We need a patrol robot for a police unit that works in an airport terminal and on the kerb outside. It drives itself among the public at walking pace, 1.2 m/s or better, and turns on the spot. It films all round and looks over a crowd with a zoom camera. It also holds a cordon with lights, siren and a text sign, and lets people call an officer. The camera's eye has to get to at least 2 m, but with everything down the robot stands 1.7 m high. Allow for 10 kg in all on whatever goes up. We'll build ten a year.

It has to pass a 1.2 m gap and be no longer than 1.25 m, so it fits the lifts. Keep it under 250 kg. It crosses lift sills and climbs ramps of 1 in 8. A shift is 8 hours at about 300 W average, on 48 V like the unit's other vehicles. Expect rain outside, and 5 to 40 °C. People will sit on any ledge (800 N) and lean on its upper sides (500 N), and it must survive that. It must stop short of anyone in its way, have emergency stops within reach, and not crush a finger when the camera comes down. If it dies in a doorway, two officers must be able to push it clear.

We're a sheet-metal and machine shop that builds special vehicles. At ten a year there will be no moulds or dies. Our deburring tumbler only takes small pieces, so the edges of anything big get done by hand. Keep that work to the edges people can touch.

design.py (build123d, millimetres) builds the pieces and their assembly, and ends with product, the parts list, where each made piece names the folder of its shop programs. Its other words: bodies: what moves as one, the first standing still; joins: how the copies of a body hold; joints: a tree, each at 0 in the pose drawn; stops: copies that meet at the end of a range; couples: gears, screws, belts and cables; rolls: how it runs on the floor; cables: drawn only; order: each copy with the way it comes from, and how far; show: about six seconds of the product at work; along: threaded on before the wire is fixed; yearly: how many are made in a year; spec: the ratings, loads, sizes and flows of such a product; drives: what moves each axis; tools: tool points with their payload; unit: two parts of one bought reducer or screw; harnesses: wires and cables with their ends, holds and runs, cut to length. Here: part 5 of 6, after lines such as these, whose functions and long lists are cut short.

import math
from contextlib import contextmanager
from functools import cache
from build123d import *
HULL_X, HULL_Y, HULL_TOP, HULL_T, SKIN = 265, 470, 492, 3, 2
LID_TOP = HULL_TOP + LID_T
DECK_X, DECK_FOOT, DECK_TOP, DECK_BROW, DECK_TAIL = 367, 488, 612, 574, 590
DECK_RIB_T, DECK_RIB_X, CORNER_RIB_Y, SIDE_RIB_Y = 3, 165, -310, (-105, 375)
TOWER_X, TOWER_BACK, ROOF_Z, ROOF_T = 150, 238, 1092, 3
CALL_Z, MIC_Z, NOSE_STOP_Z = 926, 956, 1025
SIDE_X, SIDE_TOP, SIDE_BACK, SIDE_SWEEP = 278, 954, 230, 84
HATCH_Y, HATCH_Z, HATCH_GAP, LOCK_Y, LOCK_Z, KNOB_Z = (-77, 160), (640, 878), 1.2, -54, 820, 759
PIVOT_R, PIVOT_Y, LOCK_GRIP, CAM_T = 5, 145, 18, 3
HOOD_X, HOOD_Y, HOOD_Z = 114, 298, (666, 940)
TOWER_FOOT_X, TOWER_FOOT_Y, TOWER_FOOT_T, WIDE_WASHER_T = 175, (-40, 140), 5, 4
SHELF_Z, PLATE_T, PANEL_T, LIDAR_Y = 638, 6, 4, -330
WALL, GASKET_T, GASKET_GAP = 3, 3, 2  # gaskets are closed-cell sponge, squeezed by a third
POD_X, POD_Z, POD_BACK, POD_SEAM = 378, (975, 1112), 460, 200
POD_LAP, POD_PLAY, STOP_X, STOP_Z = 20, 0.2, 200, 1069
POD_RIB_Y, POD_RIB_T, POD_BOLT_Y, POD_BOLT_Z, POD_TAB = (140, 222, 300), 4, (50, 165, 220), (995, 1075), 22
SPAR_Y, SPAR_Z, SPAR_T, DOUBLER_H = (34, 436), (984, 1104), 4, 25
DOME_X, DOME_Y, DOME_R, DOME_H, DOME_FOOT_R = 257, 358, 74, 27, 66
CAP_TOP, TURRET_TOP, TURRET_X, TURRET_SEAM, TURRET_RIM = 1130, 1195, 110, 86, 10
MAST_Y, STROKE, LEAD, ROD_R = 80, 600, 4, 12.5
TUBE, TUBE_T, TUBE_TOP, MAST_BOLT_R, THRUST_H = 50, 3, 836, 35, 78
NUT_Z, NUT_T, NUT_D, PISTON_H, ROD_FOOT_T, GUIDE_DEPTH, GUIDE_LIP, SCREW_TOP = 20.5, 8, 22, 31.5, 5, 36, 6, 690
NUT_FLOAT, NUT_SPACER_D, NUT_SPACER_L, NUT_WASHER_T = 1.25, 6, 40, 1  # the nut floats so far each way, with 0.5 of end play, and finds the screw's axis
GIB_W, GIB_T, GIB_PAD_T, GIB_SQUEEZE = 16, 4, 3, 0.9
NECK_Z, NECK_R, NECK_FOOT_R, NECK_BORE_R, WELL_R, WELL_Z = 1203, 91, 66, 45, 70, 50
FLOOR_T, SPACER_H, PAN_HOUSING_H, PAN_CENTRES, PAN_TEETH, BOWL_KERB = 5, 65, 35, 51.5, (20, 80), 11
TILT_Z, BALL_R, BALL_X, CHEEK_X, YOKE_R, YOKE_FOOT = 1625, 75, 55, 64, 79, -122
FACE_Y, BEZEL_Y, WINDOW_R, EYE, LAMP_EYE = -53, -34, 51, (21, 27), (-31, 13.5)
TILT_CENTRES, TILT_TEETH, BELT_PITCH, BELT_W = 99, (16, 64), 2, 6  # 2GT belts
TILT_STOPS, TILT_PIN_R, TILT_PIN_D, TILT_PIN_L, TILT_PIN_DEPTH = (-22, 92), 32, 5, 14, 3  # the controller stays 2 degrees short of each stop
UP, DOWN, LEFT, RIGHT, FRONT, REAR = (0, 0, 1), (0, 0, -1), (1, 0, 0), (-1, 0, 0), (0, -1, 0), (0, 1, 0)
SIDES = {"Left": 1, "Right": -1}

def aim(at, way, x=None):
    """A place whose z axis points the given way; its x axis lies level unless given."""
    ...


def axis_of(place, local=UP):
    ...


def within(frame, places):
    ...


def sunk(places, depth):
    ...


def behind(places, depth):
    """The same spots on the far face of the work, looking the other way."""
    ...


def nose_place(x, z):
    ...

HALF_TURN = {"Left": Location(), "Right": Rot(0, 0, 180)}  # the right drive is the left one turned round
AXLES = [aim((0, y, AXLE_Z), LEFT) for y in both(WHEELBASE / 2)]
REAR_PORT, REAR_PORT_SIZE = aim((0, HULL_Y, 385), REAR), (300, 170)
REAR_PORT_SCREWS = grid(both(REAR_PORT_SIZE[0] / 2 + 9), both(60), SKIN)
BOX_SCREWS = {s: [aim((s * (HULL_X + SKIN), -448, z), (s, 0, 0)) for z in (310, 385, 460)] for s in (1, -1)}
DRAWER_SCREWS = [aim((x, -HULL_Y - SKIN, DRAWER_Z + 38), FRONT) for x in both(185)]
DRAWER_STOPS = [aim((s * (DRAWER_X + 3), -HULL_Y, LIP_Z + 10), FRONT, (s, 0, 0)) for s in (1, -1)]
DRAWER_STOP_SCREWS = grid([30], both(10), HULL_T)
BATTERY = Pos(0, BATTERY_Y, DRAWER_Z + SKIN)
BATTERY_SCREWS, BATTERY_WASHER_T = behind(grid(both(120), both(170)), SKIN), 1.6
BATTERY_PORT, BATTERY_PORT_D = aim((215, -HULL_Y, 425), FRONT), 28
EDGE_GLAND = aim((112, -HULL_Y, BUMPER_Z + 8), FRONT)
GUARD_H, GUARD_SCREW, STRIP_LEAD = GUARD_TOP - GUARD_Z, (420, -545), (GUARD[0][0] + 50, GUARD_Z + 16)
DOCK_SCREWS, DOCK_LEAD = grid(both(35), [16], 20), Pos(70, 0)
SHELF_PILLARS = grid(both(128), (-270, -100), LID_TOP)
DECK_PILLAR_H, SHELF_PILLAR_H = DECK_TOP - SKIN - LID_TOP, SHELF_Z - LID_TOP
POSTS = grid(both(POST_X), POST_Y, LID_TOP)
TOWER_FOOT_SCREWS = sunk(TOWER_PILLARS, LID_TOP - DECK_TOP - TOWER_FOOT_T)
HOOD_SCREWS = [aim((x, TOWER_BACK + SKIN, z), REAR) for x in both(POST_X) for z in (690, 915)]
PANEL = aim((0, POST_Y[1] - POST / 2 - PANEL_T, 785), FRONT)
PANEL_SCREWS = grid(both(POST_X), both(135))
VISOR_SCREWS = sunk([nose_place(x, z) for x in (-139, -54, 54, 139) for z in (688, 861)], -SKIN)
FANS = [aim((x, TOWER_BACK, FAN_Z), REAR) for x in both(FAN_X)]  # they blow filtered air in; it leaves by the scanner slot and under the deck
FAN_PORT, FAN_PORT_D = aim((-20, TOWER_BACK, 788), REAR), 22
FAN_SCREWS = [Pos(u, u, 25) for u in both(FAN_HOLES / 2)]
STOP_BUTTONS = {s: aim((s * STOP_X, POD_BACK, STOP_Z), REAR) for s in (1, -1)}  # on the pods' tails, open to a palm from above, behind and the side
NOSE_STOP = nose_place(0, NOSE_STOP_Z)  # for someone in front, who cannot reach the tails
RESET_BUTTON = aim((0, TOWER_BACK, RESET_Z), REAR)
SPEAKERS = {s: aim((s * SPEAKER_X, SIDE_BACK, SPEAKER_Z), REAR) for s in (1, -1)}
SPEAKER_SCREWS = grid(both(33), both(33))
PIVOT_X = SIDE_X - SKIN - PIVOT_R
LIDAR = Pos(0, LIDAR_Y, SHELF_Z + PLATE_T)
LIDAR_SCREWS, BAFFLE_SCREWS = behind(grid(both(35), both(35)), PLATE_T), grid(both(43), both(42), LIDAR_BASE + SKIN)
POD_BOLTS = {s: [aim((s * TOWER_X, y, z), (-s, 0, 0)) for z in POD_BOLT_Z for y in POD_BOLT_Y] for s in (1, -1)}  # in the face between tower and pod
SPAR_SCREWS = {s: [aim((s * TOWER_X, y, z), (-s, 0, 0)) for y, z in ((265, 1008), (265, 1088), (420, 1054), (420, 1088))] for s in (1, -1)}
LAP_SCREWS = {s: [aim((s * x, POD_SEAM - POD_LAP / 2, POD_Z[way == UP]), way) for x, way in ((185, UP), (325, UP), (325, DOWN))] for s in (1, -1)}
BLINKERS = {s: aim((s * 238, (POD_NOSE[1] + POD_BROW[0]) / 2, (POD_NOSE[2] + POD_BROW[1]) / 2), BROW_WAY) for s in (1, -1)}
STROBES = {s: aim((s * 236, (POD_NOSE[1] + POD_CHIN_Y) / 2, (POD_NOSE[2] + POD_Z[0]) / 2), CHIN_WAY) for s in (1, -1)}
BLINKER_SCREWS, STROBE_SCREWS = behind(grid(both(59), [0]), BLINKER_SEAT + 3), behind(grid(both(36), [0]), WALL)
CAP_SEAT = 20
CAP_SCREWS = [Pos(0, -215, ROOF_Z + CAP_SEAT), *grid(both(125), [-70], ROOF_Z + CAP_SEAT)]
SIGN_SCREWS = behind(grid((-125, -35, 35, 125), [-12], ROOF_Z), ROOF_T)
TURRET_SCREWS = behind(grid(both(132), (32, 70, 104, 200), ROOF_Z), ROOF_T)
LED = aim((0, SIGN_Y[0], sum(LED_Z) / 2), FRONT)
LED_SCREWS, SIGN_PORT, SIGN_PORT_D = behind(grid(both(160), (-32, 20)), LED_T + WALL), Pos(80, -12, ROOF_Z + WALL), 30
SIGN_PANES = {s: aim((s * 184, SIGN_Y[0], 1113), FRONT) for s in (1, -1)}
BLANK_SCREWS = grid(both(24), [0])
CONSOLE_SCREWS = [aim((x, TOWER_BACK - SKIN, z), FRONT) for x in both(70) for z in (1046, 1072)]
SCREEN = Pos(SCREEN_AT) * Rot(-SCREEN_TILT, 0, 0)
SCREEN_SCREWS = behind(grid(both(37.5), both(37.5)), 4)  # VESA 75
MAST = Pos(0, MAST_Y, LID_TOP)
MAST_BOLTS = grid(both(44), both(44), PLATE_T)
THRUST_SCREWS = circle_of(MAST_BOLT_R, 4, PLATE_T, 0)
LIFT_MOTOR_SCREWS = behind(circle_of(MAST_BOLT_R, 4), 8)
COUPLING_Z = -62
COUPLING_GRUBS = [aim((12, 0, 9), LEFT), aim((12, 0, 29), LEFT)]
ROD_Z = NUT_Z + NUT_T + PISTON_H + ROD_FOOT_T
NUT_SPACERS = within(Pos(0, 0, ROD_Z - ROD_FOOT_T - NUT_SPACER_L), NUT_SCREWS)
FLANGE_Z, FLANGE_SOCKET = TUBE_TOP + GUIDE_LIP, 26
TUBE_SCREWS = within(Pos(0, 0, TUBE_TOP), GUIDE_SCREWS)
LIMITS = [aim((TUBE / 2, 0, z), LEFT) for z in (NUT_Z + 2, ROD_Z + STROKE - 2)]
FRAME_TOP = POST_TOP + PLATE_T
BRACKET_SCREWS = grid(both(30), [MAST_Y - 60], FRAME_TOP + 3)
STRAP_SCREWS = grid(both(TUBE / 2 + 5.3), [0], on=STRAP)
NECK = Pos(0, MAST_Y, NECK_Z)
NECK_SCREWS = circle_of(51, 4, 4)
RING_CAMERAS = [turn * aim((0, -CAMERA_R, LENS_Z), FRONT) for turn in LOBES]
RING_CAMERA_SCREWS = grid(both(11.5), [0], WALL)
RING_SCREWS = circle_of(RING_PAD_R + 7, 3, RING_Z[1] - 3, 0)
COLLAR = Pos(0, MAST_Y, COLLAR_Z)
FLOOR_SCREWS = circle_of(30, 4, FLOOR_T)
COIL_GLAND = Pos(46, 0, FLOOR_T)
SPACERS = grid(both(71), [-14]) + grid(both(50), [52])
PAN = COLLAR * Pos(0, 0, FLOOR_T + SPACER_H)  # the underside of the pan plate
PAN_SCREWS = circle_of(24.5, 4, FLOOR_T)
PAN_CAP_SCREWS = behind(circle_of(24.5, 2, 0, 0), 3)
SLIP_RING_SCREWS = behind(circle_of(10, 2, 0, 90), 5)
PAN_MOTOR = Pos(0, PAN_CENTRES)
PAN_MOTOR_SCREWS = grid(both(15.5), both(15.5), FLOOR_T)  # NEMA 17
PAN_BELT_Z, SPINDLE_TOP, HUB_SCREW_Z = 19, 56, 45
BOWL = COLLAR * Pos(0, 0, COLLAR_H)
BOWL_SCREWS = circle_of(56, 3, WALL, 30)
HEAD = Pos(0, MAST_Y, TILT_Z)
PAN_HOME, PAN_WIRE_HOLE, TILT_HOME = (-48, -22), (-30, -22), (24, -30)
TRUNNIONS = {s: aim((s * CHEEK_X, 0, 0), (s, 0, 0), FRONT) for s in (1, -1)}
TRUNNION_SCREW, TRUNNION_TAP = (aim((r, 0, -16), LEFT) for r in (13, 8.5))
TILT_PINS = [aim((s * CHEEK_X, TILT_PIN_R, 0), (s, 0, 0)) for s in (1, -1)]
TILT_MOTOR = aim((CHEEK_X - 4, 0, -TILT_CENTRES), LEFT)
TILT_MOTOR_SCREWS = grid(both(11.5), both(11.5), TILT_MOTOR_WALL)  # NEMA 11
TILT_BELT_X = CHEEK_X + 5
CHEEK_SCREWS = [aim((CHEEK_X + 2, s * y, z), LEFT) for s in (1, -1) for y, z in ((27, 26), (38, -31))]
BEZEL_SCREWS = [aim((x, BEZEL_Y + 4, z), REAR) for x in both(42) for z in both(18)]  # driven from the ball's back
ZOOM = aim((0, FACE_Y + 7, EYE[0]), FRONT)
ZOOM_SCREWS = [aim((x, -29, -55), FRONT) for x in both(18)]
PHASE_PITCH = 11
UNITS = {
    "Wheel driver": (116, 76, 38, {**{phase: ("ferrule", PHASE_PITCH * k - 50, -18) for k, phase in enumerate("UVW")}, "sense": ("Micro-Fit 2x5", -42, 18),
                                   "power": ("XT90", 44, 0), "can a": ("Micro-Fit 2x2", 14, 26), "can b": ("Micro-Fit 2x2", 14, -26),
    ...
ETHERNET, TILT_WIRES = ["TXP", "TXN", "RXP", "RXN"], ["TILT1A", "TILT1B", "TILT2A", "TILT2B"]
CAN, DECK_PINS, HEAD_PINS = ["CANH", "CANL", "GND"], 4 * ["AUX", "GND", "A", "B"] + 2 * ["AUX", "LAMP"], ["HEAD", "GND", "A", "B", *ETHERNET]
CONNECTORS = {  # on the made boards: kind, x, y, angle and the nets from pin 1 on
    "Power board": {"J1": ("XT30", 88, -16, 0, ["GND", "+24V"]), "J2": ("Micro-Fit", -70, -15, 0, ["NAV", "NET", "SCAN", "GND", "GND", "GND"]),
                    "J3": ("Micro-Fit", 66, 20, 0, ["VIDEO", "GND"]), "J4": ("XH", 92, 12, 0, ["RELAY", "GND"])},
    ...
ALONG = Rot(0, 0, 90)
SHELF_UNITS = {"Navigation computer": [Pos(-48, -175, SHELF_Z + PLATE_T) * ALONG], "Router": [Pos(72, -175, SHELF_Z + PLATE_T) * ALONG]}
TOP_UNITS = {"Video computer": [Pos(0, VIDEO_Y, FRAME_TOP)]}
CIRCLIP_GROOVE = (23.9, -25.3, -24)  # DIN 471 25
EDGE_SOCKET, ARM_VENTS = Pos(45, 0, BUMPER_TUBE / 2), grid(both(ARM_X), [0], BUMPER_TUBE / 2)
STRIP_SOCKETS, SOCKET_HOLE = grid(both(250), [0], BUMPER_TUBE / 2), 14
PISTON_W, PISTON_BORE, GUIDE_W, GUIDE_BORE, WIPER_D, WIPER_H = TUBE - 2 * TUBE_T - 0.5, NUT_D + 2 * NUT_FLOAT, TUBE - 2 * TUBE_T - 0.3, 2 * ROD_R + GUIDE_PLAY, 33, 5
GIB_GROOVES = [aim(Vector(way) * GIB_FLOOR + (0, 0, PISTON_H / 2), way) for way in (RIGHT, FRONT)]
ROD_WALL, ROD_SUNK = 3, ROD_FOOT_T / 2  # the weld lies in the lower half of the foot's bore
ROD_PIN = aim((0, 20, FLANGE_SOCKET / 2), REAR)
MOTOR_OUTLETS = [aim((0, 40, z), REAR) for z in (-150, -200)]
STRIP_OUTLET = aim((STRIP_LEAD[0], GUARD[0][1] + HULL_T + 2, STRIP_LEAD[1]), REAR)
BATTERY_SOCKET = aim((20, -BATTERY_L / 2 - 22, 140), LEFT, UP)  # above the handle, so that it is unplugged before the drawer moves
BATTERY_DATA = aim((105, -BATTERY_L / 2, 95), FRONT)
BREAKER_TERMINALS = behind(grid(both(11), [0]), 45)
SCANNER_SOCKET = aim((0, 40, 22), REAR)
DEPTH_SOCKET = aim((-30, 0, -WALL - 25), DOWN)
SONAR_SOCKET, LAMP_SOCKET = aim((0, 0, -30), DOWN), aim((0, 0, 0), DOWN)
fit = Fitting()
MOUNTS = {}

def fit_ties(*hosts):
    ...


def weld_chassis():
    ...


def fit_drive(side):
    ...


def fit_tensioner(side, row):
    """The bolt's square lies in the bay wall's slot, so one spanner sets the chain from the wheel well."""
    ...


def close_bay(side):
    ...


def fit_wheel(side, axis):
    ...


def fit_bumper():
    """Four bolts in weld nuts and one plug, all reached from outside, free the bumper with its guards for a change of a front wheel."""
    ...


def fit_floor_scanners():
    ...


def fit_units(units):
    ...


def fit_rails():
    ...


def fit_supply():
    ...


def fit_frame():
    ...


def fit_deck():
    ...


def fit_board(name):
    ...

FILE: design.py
def fit_electronics():
    with fit.group("shelf", UP, 340):
        fit.put("Shelf")
        fit_units(SHELF_UNITS)
        fit.put("Lidar", LIDAR, UP)
        fit.screws("Cap screw", "M5x16", within(LIDAR, LIDAR_SCREWS))
    fit.screws("Cap screw", "M8x20", sunk(SHELF_PILLARS, -SHELF_PILLAR_H - PLATE_T))
    fit.put("Scanner baffle", way=UP)
    fit.screws("Cap screw", "M4x8", within(LIDAR, BAFFLE_SCREWS))
    with fit.group("board panel", UP, 330):
        fit.put("Board panel", PANEL)
        fit_board("Body board")
        fit_board("Power board")
    fit.screws("Button screw", "M6x12", within(PANEL, PANEL_SCREWS))


def fit_mast():
    housing, coupling = MAST * Pos(0, 0, -THRUST_H), MAST * Pos(0, 0, COUPLING_Z)
    flange, spacers = MAST * Pos(0, 0, FLANGE_Z), within(MAST, NUT_SPACERS)
    with fit.group("mast", UP, 700):
        case = fit.put("Thrust housing", MAST)
        rings = [fit.unit("Thrust outer ring", "Thrust inner ring", MAST * Pos(0, 0, z), "mast screw", UP) for z in (-16, -8)]
        fit.joins += [[outer, case, "press"] for outer, _ in rings]
        with fit.on("mast screw"):
            fit.put("Washer M10", MAST, UP)
            fit.put("Lead screw", MAST, UP)
            fit.put("Bearing nut", MAST * Pos(0, 0, -21), DOWN, 80)
            fit.put("Coupling", coupling, DOWN)
        fit.unit("Lift gearmotor", "Lift shaft", housing, "mast screw", DOWN)
        fit.screws("Cap screw", "M5x16", within(housing, LIFT_MOTOR_SCREWS))
        with fit.on("mast screw"):
            fit.screws("Set screw", "M5x6", [coupling * COUPLING_GRUBS[0], coupling * COUPLING_GRUBS[1] * Pos(0, 0, -3)])
        with fit.group("mast tube", UP, 720):
            foot = fit.put("Mast foot", MAST)
            fit.put("Mast tube", MAST, UP, 30, "weld", foot)  # TIG, tacked on a stepped plug that centres the tube on the foot's bore
        fit.screws("Cap screw", "M5x16", within(MAST, THRUST_SCREWS))
        with fit.on("mast"), fit.group("mast rod", UP, 830):
            foot = fit.put("Rod foot", MAST * Pos(0, 0, ROD_Z - ROD_FOOT_T))
            tube = fit.put("Mast rod", MAST * Pos(0, 0, ROD_Z - ROD_SUNK), UP, 30, "weld", foot)  # TIG from below
            with fit.group("piston", DOWN, 60):
                piston = fit.put("Piston", MAST * Pos(0, 0, NUT_Z + NUT_T))
                fit.each("Nut spacer", spacers, NUT_SPACER_L, "press", piston)
            for groove in within(fit.place(piston), GIB_GROOVES):
                fit.each("Gib pad", [groove])
                fit.each("Gib", sunk([groove], GIB_SQUEEZE - GIB_PAD_T))  # groove, nut, foot and tube shut both in
            fit.put("Lead nut", MAST * Pos(0, 0, NUT_Z), DOWN)
            fit.each("Wide washer M4", spacers)
            fit.screws("Cap screw", "M4x50", sunk(spacers, -NUT_WASHER_T))  # they clamp the spacers to the rod's foot, and leave the nut free
            fit.put("Stop sleeve", MAST * Pos(0, 0, ROD_Z), UP, 820, "rests", foot)
        fit.put("Well seal", NECK * Pos(0, 0, WELL_Z + WALL + 1), UP, 130, "glue", "Mast tube-1")
        guide = fit.put("Guide", MAST * Pos(0, 0, TUBE_TOP), UP, 80)
        fit.screws("Button screw", "M4x12", within(MAST, TUBE_SCREWS))
        fit.put("Wiper", flange * Pos(0, 0, -WIPER_H), UP, 40, "press", guide)
        with fit.on("mast"):
            fit.put("Head flange", flange, UP, 40)
            fit.put("Flange pin", flange * ROD_PIN * Pos(0, 0, -40), REAR, 50, "press", ["Head flange-1", tube])  # 6.3 when free; drawn as it sits
    fit.screws("Cap screw", "M8x20", within(MAST, MAST_BOLTS))
    with fit.group("frame top", UP, 440):
        fit.put("Frame top")
        fit_units(TOP_UNITS)
    fit.screws("Cap screw", "M8x20", sunk(POSTS, LID_TOP - FRAME_TOP))
    with fit.group("mast bracket", (0, -0.26, 0.97), 100):
        fit.clinch(5, STRAP_SCREWS, PLATE_T + TUBE + 3, fit.put("Mast bracket"))
    fit.screws("Button screw", "M5x10", BRACKET_SCREWS)
    fit.each("Strap spacer", sunk(STRAP_SCREWS, PLATE_T + TUBE), 60)
    fit.put("Mast strap", way=REAR)
    fit.screws("Cap screw", "M5x65", STRAP_SCREWS)
    fit_ties("Mast tube-1")
    fit.each("Limit switch", within(MAST, LIMITS))
    fit.each("Thin nut M8", within(MAST, LIMITS), 28)


def fit_hatch(side):
    s, box, hatch, lock = SIDES[side], f"{side} side box-1", f"{side.lower()} hatch", f"{side.lower()} lock"
    out, inward = (s, 0, 0), (-s, 0, 0)
    pivot, keyhole, knob = Pos(s * PIVOT_X, PIVOT_Y) * HALF_TURN[side], aim((s * SIDE_X, LOCK_Y, LOCK_Z), out, FRONT), aim((s * SIDE_X, LOCK_Y, KNOB_Z), out)
    blocks = [fit.put("Pivot block", pivot * Pos(0, 0, z), inward, 30, "glue", box) for z in (HATCH_Z[0] - 15.7, HATCH_Z[1])]
    fit.put("Hatch keeper", Pos(s * (SIDE_X - SKIN), HATCH_Y[0] - 4, LOCK_Z) * HALF_TURN[side] * Rot(90, 0, 0), inward, 30, "glue", box)
    with fit.on(hatch), fit.group(hatch, out, 60):
        door = fit.put("Hatch", Pos(s * (SIDE_X - SKIN / 2), 0))
        fit.put("Hatch pivot", pivot * Pos(0, 0, HATCH_Z[0] + 0.3), inward, 20, "weld", door)  # TIG stitches
        fit.unit("Lock body", "Lock barrel", keyhole, lock, out)
        fit.each("Thin nut M16", behind([keyhole], SKIN), 25)
        fit.each("Knob", [knob])
        fit.screws("Button screw", "M5x10", behind([knob], SKIN))
    fit.put("Hatch pin", pivot * Pos(0, 0, HATCH_Z[0] - 15.7), DOWN, 60, "glue", blocks[0])
    fit.put("Hatch pin", pivot * Pos(0, 0, HATCH_Z[1] - 14), join="glue", to=blocks[1], path=[(0, 0, 32), (-s * 40, 0, 0), (0, 0, -330)])
    with fit.on(lock):
        fit.each("Lock cam", behind([keyhole], LOCK_GRIP))
        fit.each("Cam washer", behind([keyhole], LOCK_GRIP + CAM_T))
        fit.screws("Button screw", "M4x8", behind([keyhole], LOCK_GRIP + CAM_T + 1))


def fit_pod(side):
    s = SIDES[side]
    dome = Pos(s * DOME_X, DOME_Y, POD_Z[1])
    with fit.group(f"{side.lower()} pod", (s, 0, 0), 240):
        fit.put(f"{side} pod front")
        fit.put("Blinker", BLINKERS[s], path=[axis_of(BLINKERS[s]) * -20, (0, 70, 0), (s * 24, 0, 9), (0, 170, 0)])
        fit.screws("Tapping screw", "2.9x9.5", within(BLINKERS[s], BLINKER_SCREWS))
        fit.each("Strobe", [STROBES[s]])
        fit.screws("Button screw", "M3x8", within(STROBES[s], STROBE_SCREWS))
        with fit.group(f"{side.lower()} pod tail", REAR, 210):
            rear = fit.put(f"{side} pod rear")
            fit.each("Insert M3", sunk(LAP_SCREWS[s], WALL + POD_PLAY), 12, "press", rear)
            fit.each("Stop button", [STOP_BUTTONS[s]], 40)
            fit.put("Button nut", *behind([STOP_BUTTONS[s]], WALL), path=[(0, -90, 0), (s * 60, 0, -20), (0, -220, 0)])
            fit.each("Aerial gasket", [dome], 20, "glue", rear)
            fit.each("Aerial", [dome])
            fit.put("Thin nut M16", *behind([dome], WALL), path=[(0, 0, -56), (0, -220, 0)])
            with fit.group(f"{side.lower()} spar", FRONT, 270):
                spar = fit.put("Pod spar", Pos(s * (TOWER_X + WALL + SPAR_T / 2), 0))
                fit.clinch(5, POD_BOLTS[s] + SPAR_SCREWS[s], WALL + SPAR_T, spar)
            fit.screws("Button screw", "M5x10", SPAR_SCREWS[s])
        fit.screws("Countersunk screw", "M3x10", LAP_SCREWS[s])
    fit.screws("Button screw", "M5x12", sunk(POD_BOLTS[s][:len(POD_BOLT_Y)], -SKIN))
    fit.screws("Button screw", "M5x16", sunk(POD_BOLTS[s][len(POD_BOLT_Y):], -SKIN - SPAR_T))


def fit_sign():
    with fit.group("sign", UP, 60):
        left = fit.put("Left sign case")
        right = fit.put("Right sign case", way=RIGHT, join="glue", to=left)
        fit.each("Sign window", [SIGN_PANES[-1]], 20, "glue", right)
        fit.each("Sign blank", [SIGN_PANES[1]])
        fit.each("Sign frame", [SIGN_PANES[-1]])
        fit.screws("Tapping screw", "2.9x9.5", [pane * screw for pane in SIGN_PANES.values() for screw in BLANK_SCREWS])


def fit_body():
    with fit.group("body", UP, 780):
        roof = fit.put("Roof")
        fit.clinch(4, CAP_SCREWS, CAP_SEAT + ROOF_T, roof)
        walls = [fit.put("Tower side", Pos(x, 0), DOWN, 30, "weld", roof) for x in (0, SKIN - 2 * TOWER_X)]  # all TIG, the side boxes' own corners too, dressed flush
        with fit.group("tower back", REAR, 60):
            back = fit.put("Tower back", join="weld", to=[roof, *walls])
            fit.clinch(4, [fan * screw for fan in FANS for screw in FAN_SCREWS], 25 + SKIN, back)
        with fit.group("nose", FRONT, 60):
            nose = fit.put("Nose", join="weld", to=[roof, *walls])
            fit.clinch(4, VISOR_SCREWS, 2 * SKIN, nose)
        for (side, s), wall in zip(SIDES.items(), walls):
            fit.put("Tower foot", Pos(s * TOWER_FOOT_X, sum(TOWER_FOOT_Y) / 2, DECK_TOP), (s, 0, 0), join="weld", to=wall)
            fit.put("Tower doubler", Pos(s * (TOWER_X - SKIN - SPAR_T / 2), 0), DOWN, 500, "weld", [wall, roof, back])
            fit.put(f"{side} side box", way=(s, 0, 0), join="weld", to=wall)
        fit.each("Fan grommet", [FAN_PORT], 20, "snap", back)
        for side, s in SIDES.items():
            fit.each("Speaker", [SPEAKERS[s]], back=True)
            fit.screws("Button screw", "M4x8", within(SPEAKERS[s], SPEAKER_SCREWS))
            fit_hatch(side)
            fit_pod(side)
        fit_sign()
        with fit.group("turret front", UP, 150):
            half = fit.put("Turret front")
            for turn in HALF_TURN.values():
                fit.put("Turret gasket", Pos(0, TURRET_SEAM + (GASKET_T - GASKET_GAP) / 2) * turn * Pos(0, -TURRET_SEAM), REAR, 20, "glue", half)
        fit.put("Turret rear", path=[(0, 5, 0), (0, 0, 150)])
        fit.screws("Tapping screw", "3.5x13", SIGN_SCREWS + TURRET_SCREWS)
        for insert in sunk(within(NECK, NECK_SCREWS), 4 + NECK_Z - TURRET_TOP):
            fit.each("Insert M4", [insert], 12, "press", "Turret front-1" if insert.position.Y < TURRET_SEAM else "Turret rear-1")
        with fit.group("screen", REAR, 240):
            hood = fit.put("Screen hood")
            fit.each("Insert M5", sunk(CONSOLE_SCREWS, SKIN), 12, "press", hood)
            fit.put("Screen", SCREEN, axis_of(SCREEN, REAR), 170)
            fit.screws("Button screw", "M4x10", within(SCREEN, SCREEN_SCREWS))
        fit.screws("Button screw", "M5x10", CONSOLE_SCREWS)
        fit.each("Call button", [nose_place(0, CALL_Z)], 40)
        fit.each("Stop button", [NOSE_STOP], 40)
        fit.each("Reset button", [RESET_BUTTON], 40)
        fit.each("Button nut", behind([nose_place(0, CALL_Z), NOSE_STOP, RESET_BUTTON], SKIN), 40)
        fit.each("Microphone", behind([nose_place(0, MIC_Z)], SKIN), 20, "glue", nose)
        fit.reroute((0, 30, 0), (0, 0, -400))
        fit_ties(roof, *walls)
        fit.each("Fan", FANS)
        fit.screws("Cap screw", "M4x30", [fan * screw for fan in FANS for screw in FAN_SCREWS])
    fit.reroute((0, 2, 2), (0, 0, 780))  # it is lowered clear of the rear posts, then pushed up to them
    for screw in TOWER_FOOT_SCREWS:  # set through the nose's window, driven through the hatches
        x, y, z = screw.position
        way = (0, 0, 180), (0, MAST_Y - y, 0), (-0.6 * x, 0, 0), (0, -600, 0)
        fit.put("Wide washer M8", screw, path=way)
        fit.screws("Cap screw", "M8x25", sunk([screw], -WIDE_WASHER_T))
        fit.reroute(*way)


def fit_ring():
    fit.put("Neck spacer", NECK, UP, 200)
    with fit.group("neck", UP, 190):
        fit.put("Neck", NECK)
        for camera in within(NECK, RING_CAMERAS):
            fit.put("Ring camera", camera, path=[axis_of(camera) * -19, (0, 0, 70)])
            fit.screws("Button screw", "M3x8", within(camera, RING_CAMERA_SCREWS))
    fit.screws("Cap screw", "M4x20", within(NECK, NECK_SCREWS))
    fit.each("Blanking plug", sunk(within(NECK, NECK_SCREWS), 4 - WELL_Z - WALL), 20, "snap", "Neck-1")
    with fit.group("ring cover", UP, 90):
        fit.put("Ring pad", NECK, UP, 20, "glue", fit.put("Ring cover", NECK))
    fit.screws("Tapping screw", "3.5x13", within(NECK, RING_SCREWS))


def fit_pan_drive():
    motor, cap = PAN * PAN_MOTOR, PAN * Pos(0, 0, -PAN_HOUSING_H)
    pulley_at, pinion_at = PAN * Pos(0, 0, PAN_BELT_Z), motor * Pos(0, 0, PAN_BELT_Z)
    fit.put("Collar floor", COLLAR, UP)
    fit.screws("Button screw", "M6x12", within(COLLAR, FLOOR_SCREWS))
    fit.each("Gland M16", [COLLAR * COIL_GLAND])
    fit_board("Head board")
    fit.each("Pan spacer", sunk(within(COLLAR, SPACERS), -FLOOR_T))
    with fit.group("pan drive", UP, 60):
        with fit.on("pan"):  # each bearing is pressed on by its inner ring, up to the shoulder or the spacer
            spindle = fit.put("Pan spindle", PAN)
        upper = fit.unit("Pan outer ring", "Pan inner ring", PAN * Pos(0, 0, -7), "pan", DOWN)
        with fit.on("pan"):
            fit.put("Bearing spacer", PAN * Pos(0, 0, -17), DOWN)
        housing = fit.put("Pan housing", PAN, DOWN)
        lower = fit.unit("Pan outer ring", "Pan inner ring", PAN * Pos(0, 0, -24), "pan", DOWN)
        fit.joins += [join for outer, inner in (upper, lower) for join in ([outer, housing, "glue"], [inner, spindle, "press"])]
        with fit.on("pan"):
            fit.put("Circlip", PAN * Pos(0, 0, CIRCLIP_GROOVE[2]), DOWN, 20, "snap", spindle)
        fit.put("Pan cap", cap, DOWN)
        fit.screws("Button screw", "M4x10", within(cap, PAN_CAP_SCREWS))
        fit.unit("Slip ring", "Slip ring rotor", cap, "pan", DOWN)
        fit.screws("Cap screw", "M2.5x5", within(cap, SLIP_RING_SCREWS))
        fit.put("Pan plate", PAN, UP, 70)
        fit.screws("Button screw", "M4x12", within(PAN, PAN_SCREWS))
        fit.unit("Pan motor", "Pan motor shaft", motor, "pan rotor", DOWN, 70)
        fit.screws("Cap screw", "M3x8", within(motor, PAN_MOTOR_SCREWS))
        with fit.on("pan"):
            fit.put("Pan pulley", pulley_at, UP)
            fit.screws("Set screw", "M3x5", [pulley_at * aim((17.48, 0, 8.5), LEFT)])
        with fit.on("pan rotor"):
            fit.put("Pan pinion", pinion_at, UP)
            fit.screws("Set screw", "M3x5", [pinion_at * aim((7, 0, -7.5), LEFT)])
        fit.put("Pan belt", pinion_at * Rot(0, 0, -90), in_place="wound")  # endless: looped over the pinion, then slid onto the pulley
    fit.screws("Button screw", "M4x12", sunk(within(PAN, SPACERS), -FLOOR_T))
    fit.put("Collar", COLLAR, UP, 140)
    bowl = fit.put("Bowl", BOWL, UP)
    fit.screws("Cap screw", "M4x20", within(BOWL, BOWL_SCREWS))
    fit.put("Hall sensor", HEAD * Pos(*PAN_HOME, YOKE_FOOT - 6), UP, 70, "glue", bowl)

def fit_head():
    motor, face = HEAD * TILT_MOTOR, HEAD * aim((0, FACE_Y + 3, 0), FRONT)
    pulley_at, pinion_at = HEAD * aim((TILT_BELT_X, 0, 0), LEFT, DOWN), HEAD * aim((TILT_BELT_X, 0, -TILT_CENTRES), LEFT)
    with fit.on("pan"), fit.group("head", UP, 90):
        yoke = fit.put("Yoke", HEAD)
        fit.put("Magnet", HEAD * Pos(*PAN_HOME, YOKE_FOOT), DOWN, 40, "glue", yoke)
        fit.put("Hall sensor", HEAD * aim((5 - CHEEK_X, *TILT_HOME), RIGHT), RIGHT, 20, "glue", yoke)
        fit.step([fit.copy("Tilt motor", motor), fit.copy("Tilt motor shaft", motor, "tilt rotor")], path=[(-45, 0, 0), (0, 110, 0)])
        fit.screws("Cap screw", "M2.5x6", within(motor, TILT_MOTOR_SCREWS))
        with fit.on("tilt"), fit.group("ball", UP, 140):
            ball = fit.put("Ball", HEAD)
            fit.put("Magnet", HEAD * aim((3 - BALL_X, *TILT_HOME), RIGHT), RIGHT, 20, "glue", ball)
        for s, piece in ((1, "Drive trunnion"), (-1, "Hollow trunnion")):
            with fit.on("tilt"):
                with fit.group(piece.lower(), (s, 0, 0), 30):  # the bearing is pressed on at the bench by a tube on its inner ring; the two slide in by hand
                    trunnion = fit.put(piece, HEAD * TRUNNIONS[s])
                    outer, inner = fit.unit("Tilt outer ring", "Tilt inner ring", HEAD * TRUNNIONS[s] * Pos(0, 0, -5), "tilt", (-s, 0, 0), 30, "pan")
                fit.joins += [[inner, trunnion, "press"], [outer, yoke, "glue"]]
                fit.screws("Button screw", "M3x8", [HEAD * TRUNNIONS[s] * TRUNNION_SCREW])
        fit.each("Tilt stop pin", sunk(within(HEAD, TILT_PINS), CHEEK_X - BALL_X + TILT_PIN_DEPTH), 20, "glue", yoke)
        with fit.on("tilt"):
            fit.put("Tilt pulley", pulley_at, LEFT)
            fit.screws("Set screw", "M3x5", [pulley_at * aim((8.99, 0, 0), LEFT)])
            with fit.group("bezel", FRONT, 130):
                bezel = fit.put("Bezel", HEAD)
                fit.put("Zoom camera", HEAD * ZOOM, REAR, 90)
                fit.screws("Button screw", "M3x8", within(HEAD * ZOOM, ZOOM_SCREWS))
                fit.put("Infrared lamp", face * Pos(0, LAMP_EYE[0], -4), REAR, 90, "glue", bezel)
            fit.reroute((0, -15, 10), (0, -115, 0))  # over the yoke's sill
            fit.screws("Tapping screw", "2.9x13", within(HEAD, BEZEL_SCREWS))
            for piece, z in (("Face window", 0), ("Lens glass", EYE[0]), ("Lamp glass", LAMP_EYE[0])):
                fit.put(piece, face * Pos(0, z), FRONT, 50, "glue", bezel)
        with fit.on("tilt rotor"):
            fit.put("Tilt pinion", pinion_at, LEFT)
            fit.screws("Set screw", "M3x5", [pinion_at * aim((7, 0, 6.5), LEFT)])
        fit.put("Tilt belt", pinion_at * Rot(0, 0, 90), in_place="wound")  # endless, and slid on like the pan belt
        for turn in HALF_TURN.values():
            fit.put("Cheek", HEAD * turn, axis_of(turn, LEFT))
            fit.screws("Tapping screw", "2.9x9.5", within(HEAD * turn, CHEEK_SCREWS))
    with fit.on("pan"):
        fit.screws("Cap screw", "M4x10", [PAN * aim((0, 18, HUB_SCREW_Z), REAR)])


def close_up():
    fit.put("Nose cap", path=[(0, 0, 30), (0, -250, 0)])
    fit.screws("Cap screw", "M4x30", CAP_SCREWS)
    fit.each("LED panel", [LED])
    fit.screws("Button screw", "M3x8", within(LED, LED_SCREWS))
    fit.put("Scanner cover", way=FRONT, travel=180)
    fit.screws("Button screw", "M4x8", VISOR_SCREWS)
    with fit.group("fan hood", REAR, 280):
        hood = fit.put("Fan hood")
        fit.put("Filter mat", aim((0, HOOD_Y - SKIN, 845), FRONT), FRONT, 70, "glue", hood)  # on adhesive hook tape, from which it peels off
    fit.screws("Button screw", "M6x12", HOOD_SCREWS)
    fit.put("Rear cover", REAR_PORT, REAR)
    fit.screws("Button screw", "M5x10", within(REAR_PORT, REAR_PORT_SCREWS))
    with fit.group("battery drawer", FRONT, 480):
        fit.put("Drawer")
        fit.put("Battery", BATTERY, UP, 80)
        fit.each("Washer M6", within(BATTERY, BATTERY_SCREWS))
        fit.screws("Button screw", "M6x12", sunk(within(BATTERY, BATTERY_SCREWS), -BATTERY_WASHER_T))
    fit.screws("Button screw", "M6x12", DRAWER_SCREWS)
    fit.each("Drawer stop", DRAWER_STOPS)
    fit.screws("Button screw", "M5x10", [stop * screw for stop in DRAWER_STOPS for screw in DRAWER_STOP_SCREWS])
    fit.put("Front box", way=FRONT, travel=120)
    fit.screws("Button screw", "M5x10", BOX_SCREWS[1] + BOX_SCREWS[-1])


WHEELS, IDLERS = {}, {}
weld_chassis()
for hand in SIDES:
    fit_drive(hand)
    for chain_row in (0, 1):
        fit_tensioner(hand, chain_row)
for hand in SIDES:
    for axle_axis in within(HALF_TURN[hand], AXLES):
        fit_wheel(hand, axle_axis)
fit_bumper()
fit_floor_scanners()
for hand in SIDES:
    close_bay(hand)
fit_rails()
fit_supply()
fit_frame()
fit_deck()
fit_electronics()
fit_mast()
fit_body()
fit_ring()
with fit.on("mast"):
    fit_pan_drive()
fit_head()
close_up()


# Rails
#   48 V, 20 A   dock contacts or charging socket > charge fuses > battery, ahead of the main breaker: it charges while switched off, and stays off on the dock
#   48 V, 62 A   battery > main breaker > fuse block 1 > both converters and the contactor
#   48 V, 53 A   contactor > fuse block 2 > wheel drivers (25 A each, 47 A for seconds) and mast driver (3 A)
#   24 V, 10 A   converter 1 > power board > both computers, router, nose scanner, safety relay
#   24 V, 1.3 A  safety relay > floor scanners, contactor coil, and the logic and encoders of all three drivers, which stay live when the contactor drops
#   12 V, 12 A   converter 2 > body board > sonars, lamps, blinkers, strobes, sign, screen, amplifier, siren, fans, head board
# Drivers and inputs
#   wheel motors, their brakes and absolute   wheel drivers, by "motor" and "feedback"; a driver holds its motor before it lifts the brake. Commands come over CAN,
#   encoders                                  terminated in the navigation computer and in the battery, which reports its charge and heat
#   lift motor, its brake and encoder         mast driver, by "Lift motor" and "Lift feedback", with no homing; limit switches to the body board, by "Mast loom"
#   pan and tilt steppers, home sensors       head board, by "Pan motor", "Pan home" and, through the slip ring, "Tilt loom"
#   stop buttons, brake release's interlock   safety relay, by "Stop buttons", "Nose stop" and "Trunk"
#   contact edge, each guard strip, ring pad  safety relay; each has its own 8k2, pair and input, so that a torn or unplugged lead is a trip
#   nose scanner, both floor scanners         safety relay, by "Scanner stop", "Front scanner" and "Rear scanner": two outputs each, and two opposed pairs that choose the field
#   speed and direction of each side          safety relay, from the wheel encoders' sin/cos tracks, by "Trunk"
#   fans, lamps, siren                        low-side switches on the body board; sonars, sign and head board share its biased RS-485 bus
# Stopping
#   The drivers move only while the relay holds RUN high: a trip or a broken core ramps the wheels down at 0.3 g, half of what would lift the tail, and a sinking
#   mast backs off 20. Both STO channels open, which cuts the motors and closes the brakes, at standstill, after 0.5 s, or as soon as a side lags 0.1 s behind the ramp.
#   After the ring pad's trip, STO and contactor wait 0.8 s even at standstill, so that the mast has backed off; a lagging or restarting side, or a stop button, ends the wait.
#   From 1.39 m/s the robot stops in 0.5 m, and in 0.7 m if the ramp fails; from 0.2 m/s in 17 mm, within the 20 of overtravel of the edge and the strips.
#   The relay chooses the fields by the speed that it measures, and trips above 1.39 m/s ahead, 0.2 m/s astern or 0.1 m/s on the spot:
#     ahead, over 0.7 m/s           1.2 m past the bumper, at both heights
#     ahead, to 0.7 m/s             0.5 m past the bumper, at both heights
#     ahead, to 0.2 m/s, or still   up to the bumper's face, so that it docks and closes up to a wall, and a caller trips nothing; edge and strips protect
#     astern, or on the spot        0.35 m past the tail and the rear tyres, by the rear scanner
#   After a scanner's trip the contactor stays closed, and the robot goes on by itself when the field has been clear for 2 s. A stop button, an edge, the ring pad,
#   the brake release or a failed ramp also drops the contactor and latches. The reset button then works only if the mirror contact has closed; the drivers are
#   precharged for 1 s.

HARNESSES = []
COLOURS = {"GND": "black", "0V": "black", "A": "yellow", "B": "green", "CANH": "yellow", "CANL": "green", "TXP": "orange", "TXN": "white", "RXP": "violet", "RXN": "grey",
           "U": "brown", "V": "black", "W": "grey",
           **dict.fromkeys(("+48V", "BATTERY", "DRIVES", "+24V", "+12V", "+5V", "AUX", "LEFT", "RIGHT", "SOUND", "HEAD", "CAM", "NAV", "NET", "SCAN", "VIDEO", "RELAY", "LOGIC"), "red")}
CORE_COLOURS = ["white", "brown", "blue", "grey", "pink", "yellow", "green", "violet"]
CABLE_D = {0.14: {2: 3, 3: 3.2, 4: 3.5, 6: 5, 7: 5, 8: 5.4}, 0.25: {2: 3.5, 3: 3.7, 4: 4, 5: 4.6}, 0.34: {2: 3.9, 4: 4.5}, 1.5: {2: 6.4}}  # by mm2 and cores
TRACKS, FIELDS = ["GND", "SIN+", "SIN-", "COS+", "COS-"], ["OSSD1", "OSSD2", "FIELDA1", "FIELDA2", "FIELDB1", "FIELDB2", "GND"]
FEEDBACK, STO = ["+5V", *TRACKS, "DATA+", "DATA-"], ["STO1", "STO2", "RUN", "GND", "LOGIC"]
STRIP_PAIRS = {side: [f"{side.upper()}STRIP", f"{side.upper()}STRIP0"] for side in SIDES}
SHELL_DONE, BODY_ON = "Fan-2", "@body"


def end(copy, by, place, **more):
    """A wire end at a place of the copy's own frame, whose z is the way out."""
    place = fit.place(copy) * place
    return {"on": copy, "by": by, "at": place.position, "out": axis_of(place), "row": axis_of(place, LEFT), **more}


def lead(copy, at, way=DOWN, by="lead", **more):
    return end(copy, by, aim(at, way), **more)


def port(copy, name, **more):
    _, _, height, ports = UNITS[copy.rpartition("-")[0]]
    plug, x, y = ports[name]
    return end(copy, plug, Pos(x, y, height), keyed="numbered sleeve", **more)


def header(board_name, ref, **more):
    return {"board": f"{board_name}-1", "ref": ref, "keyed": "numbered sleeve", **more}


def strands(a, b, nets, size, amps, first=1):
    """Wires from the pins of a, counted from first, to those of b."""
    return [[net, f"{a}.{first + k}", f"{b}.{k + 1}", f"{size} {COLOURS.get(net, 'blue')}", amps] for k, net in enumerate(nets)]


def jacketed(a, b, nets, mm2, amps, first=1, step=1):
    """The same as the twisted cores of one PUR cable."""
    cores = [[net, str(first + step * k), str(k + 1), COLOURS.get(net, CORE_COLOURS[k]), amps] for k, net in enumerate(nets)]
    return [{"kind": f"{len(nets)}x{mm2} PUR cable, twisted cores", "d": CABLE_D[mm2][len(nets)], "from": a, "to": b, "cores": cores}]


def fanned(nets, size, *loads):
    """Deals the pins of the end "board" out to each (end, number of wires, amps) in turn."""
    laid, used = [], 0
    for name, count, amps in loads:
        laid += jacketed("board", name, nets[used:used + count], size, amps, used + 1)
        used += count
    return laid


def paired(wires, kind="2x0.05 high-flex robot cable, screened twisted pair", d=1.5):
    """The wires, and the two twisted pairs that take the place of those for Ethernet."""
    data, pairs = [wire for wire in wires if wire[0] in ETHERNET], []
    for pair in (data[:2], data[2:]):
        cores = [[net, a.split(".")[1], b.split(".")[1], COLOURS[net], 0.05] for net, a, b, *_ in pair]
        pairs.append({"kind": kind, "d": d, "from": pair[0][1].split(".")[0], "to": pair[0][2].split(".")[0], "cores": cores})
    return [wire for wire in wires if wire not in data], pairs


def cable(kind, d, nets=(), amps=0.1, a="a", b="b"):
    cores = [[net, str(k), str(k), COLOURS.get(net, "blue"), amps] for k, net in enumerate(nets, 1)]
    return {"kind": kind, "d": d, "from": a, "to": b, **({"cores": cores} if cores else {"amps": amps})}


def breakout(at, along):
    return {"at": at, "along": along}


def loom(name, after, ends, runs, wires=(), cables=(), tied_after=None, **holds):
    stations = {stop for run in runs for stop in (run["via"] if isinstance(run, dict) else run) if isinstance(stop, str)}
    for stop in sorted(stations & set(MOUNTS)):
        holds[stop] = {**MOUNTS[stop], **({"after": tied_after[stop]} if stop in (tied_after or ()) else {})}
    HARNESSES.append({"name": name, "after": after, "ends": ends, "holds": holds, "runs": runs, "wires": list(wires), "cables": list(cables)})


def cord(name, after, a, b, kind, *via, **holds):
    loom(name, after, {"a": a, "b": b}, [["a", *via, "b"]], cables=[kind], **holds)


def jumper(name, after, a, b, nets, size, amps, *via):
    loom(name, after, {"a": a, "b": b}, [covered("twisted", "a", *via, "b") if len(nets) > 1 else ["a", *via, "b"]], strands("a", "b", nets, size, amps))


def flex(name, after, a, b, nets, mm2, amps, *via):
    cord(name, after, a, b, *jacketed("a", "b", nets, mm2, amps), *via)


def covered(cover, *via):
    return {"via": list(via), "cover": cover}


def wire_supply():
    after, heavy, poles, cells = "Charge socket-1", "16 mm2 silicone", ["0V", "+48V"], ["0V", "BATTERY"]
    terminals = [end("Main breaker-1", "ferrule", place) for place in BREAKER_TERMINALS]
    loom("Battery", after, {"pack": end("Battery-1", "SB175", BATTERY_SOCKET, after="@battery drawer"), "plus": port("Charge fuses-1", "plus a"),
                            "data": end("Battery-1", "Micro-Fit 2x2", BATTERY_DATA, after="@battery drawer"), "minus": port("Charge fuses-1", "minus a"),
                            "bus": port("Wheel driver-2", "can a")},
         [["pack", 96, "fork"], ["data", 95, "fork"], ["fork", 215, (192, -502, 425), BATTERY_PORT.position, (228, -425, 418), "battery 1"],
          covered("braid", "battery 1", 158, "battery 2", 158, "battery 3", 158, "battery 4"), ["battery 4", 175, "plus"], ["battery 4", 185, "minus"],
          ["battery 4", 510, (190, 190, 420), (0, 200, 420), (-110, 232, 400), "bus"]],
         strands("pack", "plus", ["BATTERY"], heavy, 62) + strands("pack", "minus", ["0V"], heavy, 62, 2), jacketed("data", "bus", CAN, 0.25, 0.1),
         fork=breakout((165, -502, 425), LEFT))
    jumper("Breaker feed", after, port("Charge fuses-1", "plus b"), terminals[0], ["BATTERY"], heavy, 62, 145)
    jumper("Battery return", after, port("Charge fuses-1", "minus b"), port("Fuse block-1", "minus a"), ["0V"], heavy, 62, 102)
    jumper("Breaker link", after, terminals[1], port("Fuse block-1", "plus a"), ["+48V"], heavy, 62, 145)
    jumper("Contactor feed", after, port("Fuse block-1", "plus b"), port("Contactor-1", "in"), ["+48V"], heavy, 53, 120)
    jumper("Drive feed", after, port("Contactor-1", "out"), port("Fuse block-2", "plus a"), ["DRIVES"], heavy, 53, 120)
    jumper("Return link", after, port("Fuse block-1", "minus b"), port("Fuse block-2", "minus a"), ["0V"], heavy, 53, 95)
    jumper("Left driver supply", after, port("Fuse block-2", "1"), port("Wheel driver-1", "power"), ["0V", "DRIVES"], "6 mm2 silicone", 25, 225, (25, 285, 395))
    jumper("Right driver supply", after, port("Fuse block-2", "2"), port("Wheel driver-2", "power"), ["0V", "DRIVES"], "6 mm2 silicone", 25, 115)
    jumper("Mast driver supply", after, port("Fuse block-2", "3"), port("Mast driver-1", "power"), ["0V", "DRIVES"], "AWG16 silicone", 3, 135, (-50, 275, 360))
    jumper("24 V converter supply", after, port("Fuse block-1", "3"), port("Converter-1", "in"), poles, "AWG16 silicone", 5, 135)
    jumper("12 V converter supply", after, port("Fuse block-1", "4"), port("Converter-2", "in"), poles, "AWG16 silicone", 5, 335, (45, 335, 410), (-70, 385, 410))
    jumper("Charging socket", after, lead("Charge socket-1", (0, 0, -30)), port("Charge fuses-1", "socket"), cells, "AWG12 silicone", 20, 560, (-170, 350, 415), (10, 300, 425), (165, 293, 405))
    jumper("Dock", after, lead("Dock contacts-1", DOCK_LEAD.position - (0, 0, 8)), port("Charge fuses-1", "dock"), cells, "AWG12 silicone", 20,
           320, "dock", 250, "dock 2", 300, (155, 140, 325), (170, 240, 385))


def wire_drives():
    after = "Charge socket-1"
    feedback = cable("10x0.14 screened cable, twisted pairs", 6, [*FEEDBACK, "BRAKE+", "BRAKE-"], 0.5)
    for k, (side, s) in enumerate(SIDES.items(), 1):
        outlets = [lead(f"Wheel gearmotor-{k}", outlet.position + (s * 12, 13, 0), (s, 0, 0)) for outlet in MOTOR_OUTLETS]
        if s > 0:
            ways = (270, (75, 130, 285), (115, 135, 365)), (260, (15, 135, 290), (60, 145, 365))
        else:
            ways = (325, (-60, 60, 262), (-80, 105, 340)), (380, (-30, 25, 262), (-110, 80, 285), (-118, 120, 355))
        loom(f"{side} motor", after, {"a": outlets[0], "b": port(f"Wheel driver-{k}", "V", pitch=PHASE_PITCH)}, [covered("orange braid", "a", *ways[0], "b")],
             strands("a", "b", "UVW", "6 mm2 silicone", 25))
        cord(f"{side} feedback", after, outlets[1], port(f"Wheel driver-{k}", "sense"), feedback, *ways[1])
        flex(f"{side} guard strip", MOUNTS[f"{side} guard"]["tie"], lead(f"{side} guard strip-1", (s * STRIP_LEAD[0], STRIP_OUTLET.position.Y, STRIP_LEAD[1]), REAR),
             end("Safety edge-1", "M5 2", STRIP_SOCKETS[s > 0]), STRIP_PAIRS[side], 0.14, 0.01,
             145, (s * 425, -530, 95), (s * 445, -538, 140), f"{side} guard", 205, (s * 330, -515, 160), (s * 268, -498, 186))
    cord("Lift motor", "@mast", lead("Lift gearmotor-1", (0, 28.5, -62), REAR), port("Mast driver-1", "motor"), cable("3x0.75 cable", 5.5, "UVW", 3), 105)
    cord("Lift feedback", "@mast", lead("Lift gearmotor-1", (0, 24, -122), REAR), port("Mast driver-1", "sense"), feedback,
         205, (-14, 138, 335))
    flex("Left CAN link", after, port("Wheel driver-1", "can a"), port("Mast driver-1", "can b"), CAN, 0.25, 0.1, 85)
    flex("Right CAN link", after, port("Mast driver-1", "can a"), port("Wheel driver-2", "can b"), CAN, 0.25, 0.1, 85)
    flex("Left STO link", after, port("Wheel driver-1", "sto a"), port("Mast driver-1", "sto b"), STO, 0.25, 0.3, 90)
    flex("Right STO link", after, port("Mast driver-1", "sto a"), port("Wheel driver-2", "sto b"), STO, 0.25, 0.3, 90)
    cord("Safety edge", after, end("Safety edge-1", "M8 6", EDGE_SOCKET * ALONG, exit=LEFT), port("Safety relay-1", "edge", after="@lid", fitted_in_place=True),
         *jacketed("a", "b", ["EDGE", "EDGE0", *STRIP_PAIRS["Left"], *STRIP_PAIRS["Right"]], 0.14, 0.01),
         95, "gland", 340, "edge", 725, (85, 10, 265), (82, 70, 350), (78, 160, 470), (78, 160, 530), (110, 85, 625),
         gland={"by": "Gland M12-1", "at": (EDGE_GLAND * Pos(0, 0, 10)).position, "along": REAR})
    ways = {"Front": (200, "Front scanner", 515, (62, 10, 270), (66, 85, 365), (90, 172, 470), "Front scanner 2", 285, (92, 88, 570), (85, 45, 650)),
            "Rear": (195, "Rear scanner", 375, (-48, 112, 300), (-40, 130, 400), (55, 172, 465), "Rear scanner 2", 235, (64, 92, 570), (72, 55, 630))}
    for k, (name, way) in enumerate(ways.items(), 1):
        cord(f"{name} scanner", "Floor scanner-2", end(f"Floor scanner-{k}", "M12 8", SCANNER_SOCKET), port("Safety relay-1", f"{name} scanner", after="@lid"),
             *jacketed("a", "b", [*FIELDS, "LOGIC"], 0.14, 0.25), *way, tied_after={f"{name} scanner 2": "@lid"})
    panel = "@board panel"
    loom("Trunk", panel, {"24": port("Converter-1", "out", after=after), "12": port("Converter-2", "out", after=after), "drivers": port("Wheel driver-1", "can b", after=after),
                          "coil": port("Contactor-1", "coil", after=after), "power": header("Power board", "J1"), "body": header("Body board", "J1"),
                          "bus": header("Body board", "J2"), "relay": port("Safety relay-1", "coil"), "torque": port("Wheel driver-1", "sto b", after=after),
                          "sto": port("Safety relay-1", "sto"), "lever": lead("Release body-1", (0, 22.5, -9), REAR, after=after), "release": port("Safety relay-1", "release"),
                          **{f"tracks {k}": port(f"Wheel driver-{k}", "speed", after=after) for k in (1, 2)}, **{f"speed {k}": port("Safety relay-1", f"speed {k}") for k in (1, 2)}},
         [["24", 200, "low"], ["12", 275, (-30, 400, 430), "low"], ["drivers", 235, (115, 275, 420), (90, 340, 440), "low"], ["coil", 205, (10, 385, 425), "low"],
          ["torque", 275, (130, 260, 428), (98, 345, 446), "low"], ["lever", 335, (105, 461, 310), (90, 445, 410), "low"],
          ["tracks 1", 255, (100, 255, 415), (80, 340, 435), "low"], ["tracks 2", 350, (-90, 260, 430), (20, 350, 445), "low"],
          covered("braid", "low", 140, (88, 240, 500), "trunk", 105, "high"), ["high", 260, (112, 140, 760), "power"], ["high", 82, (90, 132, 652), "body"], ["high", 80, "bus"],
          ["high", 115, "relay"], ["high", 140, (100, 80, 640), "sto"], ["high", 155, "release"], ["high", 115, "speed 1"], ["high", 130, "speed 2"]],
         cables=jacketed("24", "power", ["GND", "+24V"], 1.5, 6) + jacketed("12", "body", ["GND", "+12V"], 1.5, 10) + jacketed("drivers", "bus", CAN, 0.25, 0.1)
         + jacketed("coil", "relay", ["COIL", "PRECHARGE", "0V", "MIRRORA", "MIRRORB"], 0.25, 0.2) + jacketed("torque", "sto", STO, 0.25, 0.45)
         + jacketed("lever", "release", ["RELEASEA", "RELEASEB"], 0.25, 0.1)
         + [cable("5x0.14 screened cable", 4.7, TRACKS, 0.01, f"tracks {k}", f"speed {k}") for k in (1, 2)],
         low=breakout((75, 305, 468), (0, -1, 0.4)), high=breakout((95, 150, 615), (0, -1, 1)))


def wire_deck():
    for k, (side, s) in enumerate(SIDES.items()):
        sonars = {f"sonar {j}": end(f"Sonar-{4 * k + j}", "JST PH 4", SONAR_SOCKET) for j in (1, 2, 3, 4)}
        lamps = {f"lamp {j}": end(f"Deck lamp-{2 * k + j}", "JST XH 2", LAMP_SOCKET) for j in (1, 2)}
        inlet, waist, fore, brow, aft = (f"{side} deck {j}" for j in range(1, 6))
        loom(f"{side} deck loom", MOUNTS[aft]["tie"], {"board": header("Body board", f"J{3 + k}", after="@board panel"), **sonars, **lamps},
             [covered("braid", "board", 220, (s * 112, 130, 660), (s * 128, 104, 605), inlet), covered("braid", inlet, 155, aft),
              covered("braid", inlet, 160, waist, 195, (s * 262, SIDE_RIB_Y[0], 570), fore, 240, (s * 235, CORNER_RIB_Y, 568), brow),
              [fore, 115, "sonar 2"], [brow, 125, "sonar 1"], [brow, 150, "lamp 1"], [aft, 110, "sonar 3"],
              [aft, 275, (s * 225, SIDE_RIB_Y[1], 555), "sonar 4"], [aft, 255, (s * 265, SIDE_RIB_Y[1], 555), "lamp 2"]],
             cables=fanned(DECK_PINS, 0.14, *[(name, 4, 0.03) for name in sonars], *[(name, 2, 0.1) for name in lamps]))


def wire_frame():
    after, patch, usb = "Limit switch-2", cable("Cat6 patch cable", 4.5), cable("USB cable", 4, amps=0.5)
    loom("Shelf supply", after, {"board": header("Power board", "J2"), "NAV": port("Navigation computer-1", "power"), "NET": port("Router-1", "power"),
                                 "SCAN": lead("Lidar-1", (30, 51, 62), REAR)},
         [["board", 115, "shelf supply", 140, "fork"], ["fork", 150, "NAV"], ["fork", 175, "NET"], ["fork", 275, (25, -170, 715), "SCAN"]],
         cables=[supply for k, (rail, amps) in enumerate((("NAV", 1.9), ("NET", 0.4), ("SCAN", 0.4)), 1) for supply in jacketed("board", rail, [rail, "GND"], 0.34, amps, k, 3)],
         fork=breakout((-15, -45, 790), (0, -1, -0.3)))
    flex("Video supply", after, header("Power board", "J3"), port("Video computer-1", "power"), ["VIDEO", "GND"], 0.34, 2.1, 120, "video supply", 270, (72, 5, 945), (75, 0, 1020))
    flex("Relay supply", after, header("Power board", "J4"), port("Safety relay-1", "supply"), ["RELAY", "GND"], 0.25, 1.3, 355, (120, 95, 760))
    flex("Computer CAN", after, header("Body board", "J12"), port("Navigation computer-1", "can"), CAN, 0.25, 0.1, 130, "can", 230, (-60, -75, 745))
    loom("Sound loom", after, {"board": header("Body board", "J5"), "amplifier": port("Amplifier-1", "power"), "siren": lead("Siren-1", (0, 40, 42), REAR)},
         [["board", 110, "sound", 125, "amplifier"], ["sound", 215, (-45, 20, 535), "siren 1", 190, "siren 2", 105, "siren"]],
         cables=fanned(CONNECTORS["Body board"]["J5"][4], 0.34, ("amplifier", 2, 1.5), ("siren", 2, 1.3)))
    loom("Mast loom", after, {"board": header("Body board", "J6"), "lower": lead("Limit switch-1", (0, 0, 24), UP), "upper": lead("Limit switch-2", (0, 0, 24), UP),
                              "relay": port("Safety relay-1", "monitor")},
         [["board", 34, "fork"], ["fork", 195, (70, 112, 600), (76, 88, 545), "lower"], ["fork", 200, (65, 85, 640), "relay"],
          ["fork", 110, "limit 1", 145, "limit 2", 145, "limit 3", 170, (45, 112, 1110), (72, 92, 1145), "upper"]],
         cables=fanned(CONNECTORS["Body board"]["J6"][4], 0.14, ("lower", 3, 0.02), ("upper", 3, 0.02), ("relay", 2, 0.01)), fork=breakout((30, 150, 667), FRONT))
    flex("Scanner stop", after, lead("Lidar-1", (12, 51, 62), REAR), port("Safety relay-1", "scanner"), FIELDS, 0.14, 0.1,
         385, (24, -200, 700), (35, -90, 690), (90, -28, 650))
    cord("Scanner data", after, lead("Lidar-1", (-38, 51, 62), REAR), port("Navigation computer-1", "lan 1"), patch, 165, (-70, -228, 745))
    cord("Computer data", after, port("Navigation computer-1", "lan 2"), port("Router-1", "lan 1"), patch, 165)
    cord("Video data", after, port("Video computer-1", "lan"), port("Router-1", "lan 2"), patch, 450, (60, -170, 1060), (68, -205, 990), (90, -180, 800))
    cord("Head data", after, port("Router-1", "lan 3"), header("Body board", "J11"), patch, 280, (62, -100, 760), "head data", 85)
    cord("Inertial data", after, port("Inertial unit-1", "usb"), port("Navigation computer-1", "usb 2"), usb, 270, (0, -50, 715))
    cord("Depth data", "@deck", end("Depth camera-1", "USB-C", DEPTH_SOCKET, after="Depth camera-1", exit=REAR), port("Navigation computer-1", "usb 1", after="@shelf"), usb,
         240, "depth", 450, (-28, -75, 560), (-36, -50, 715))
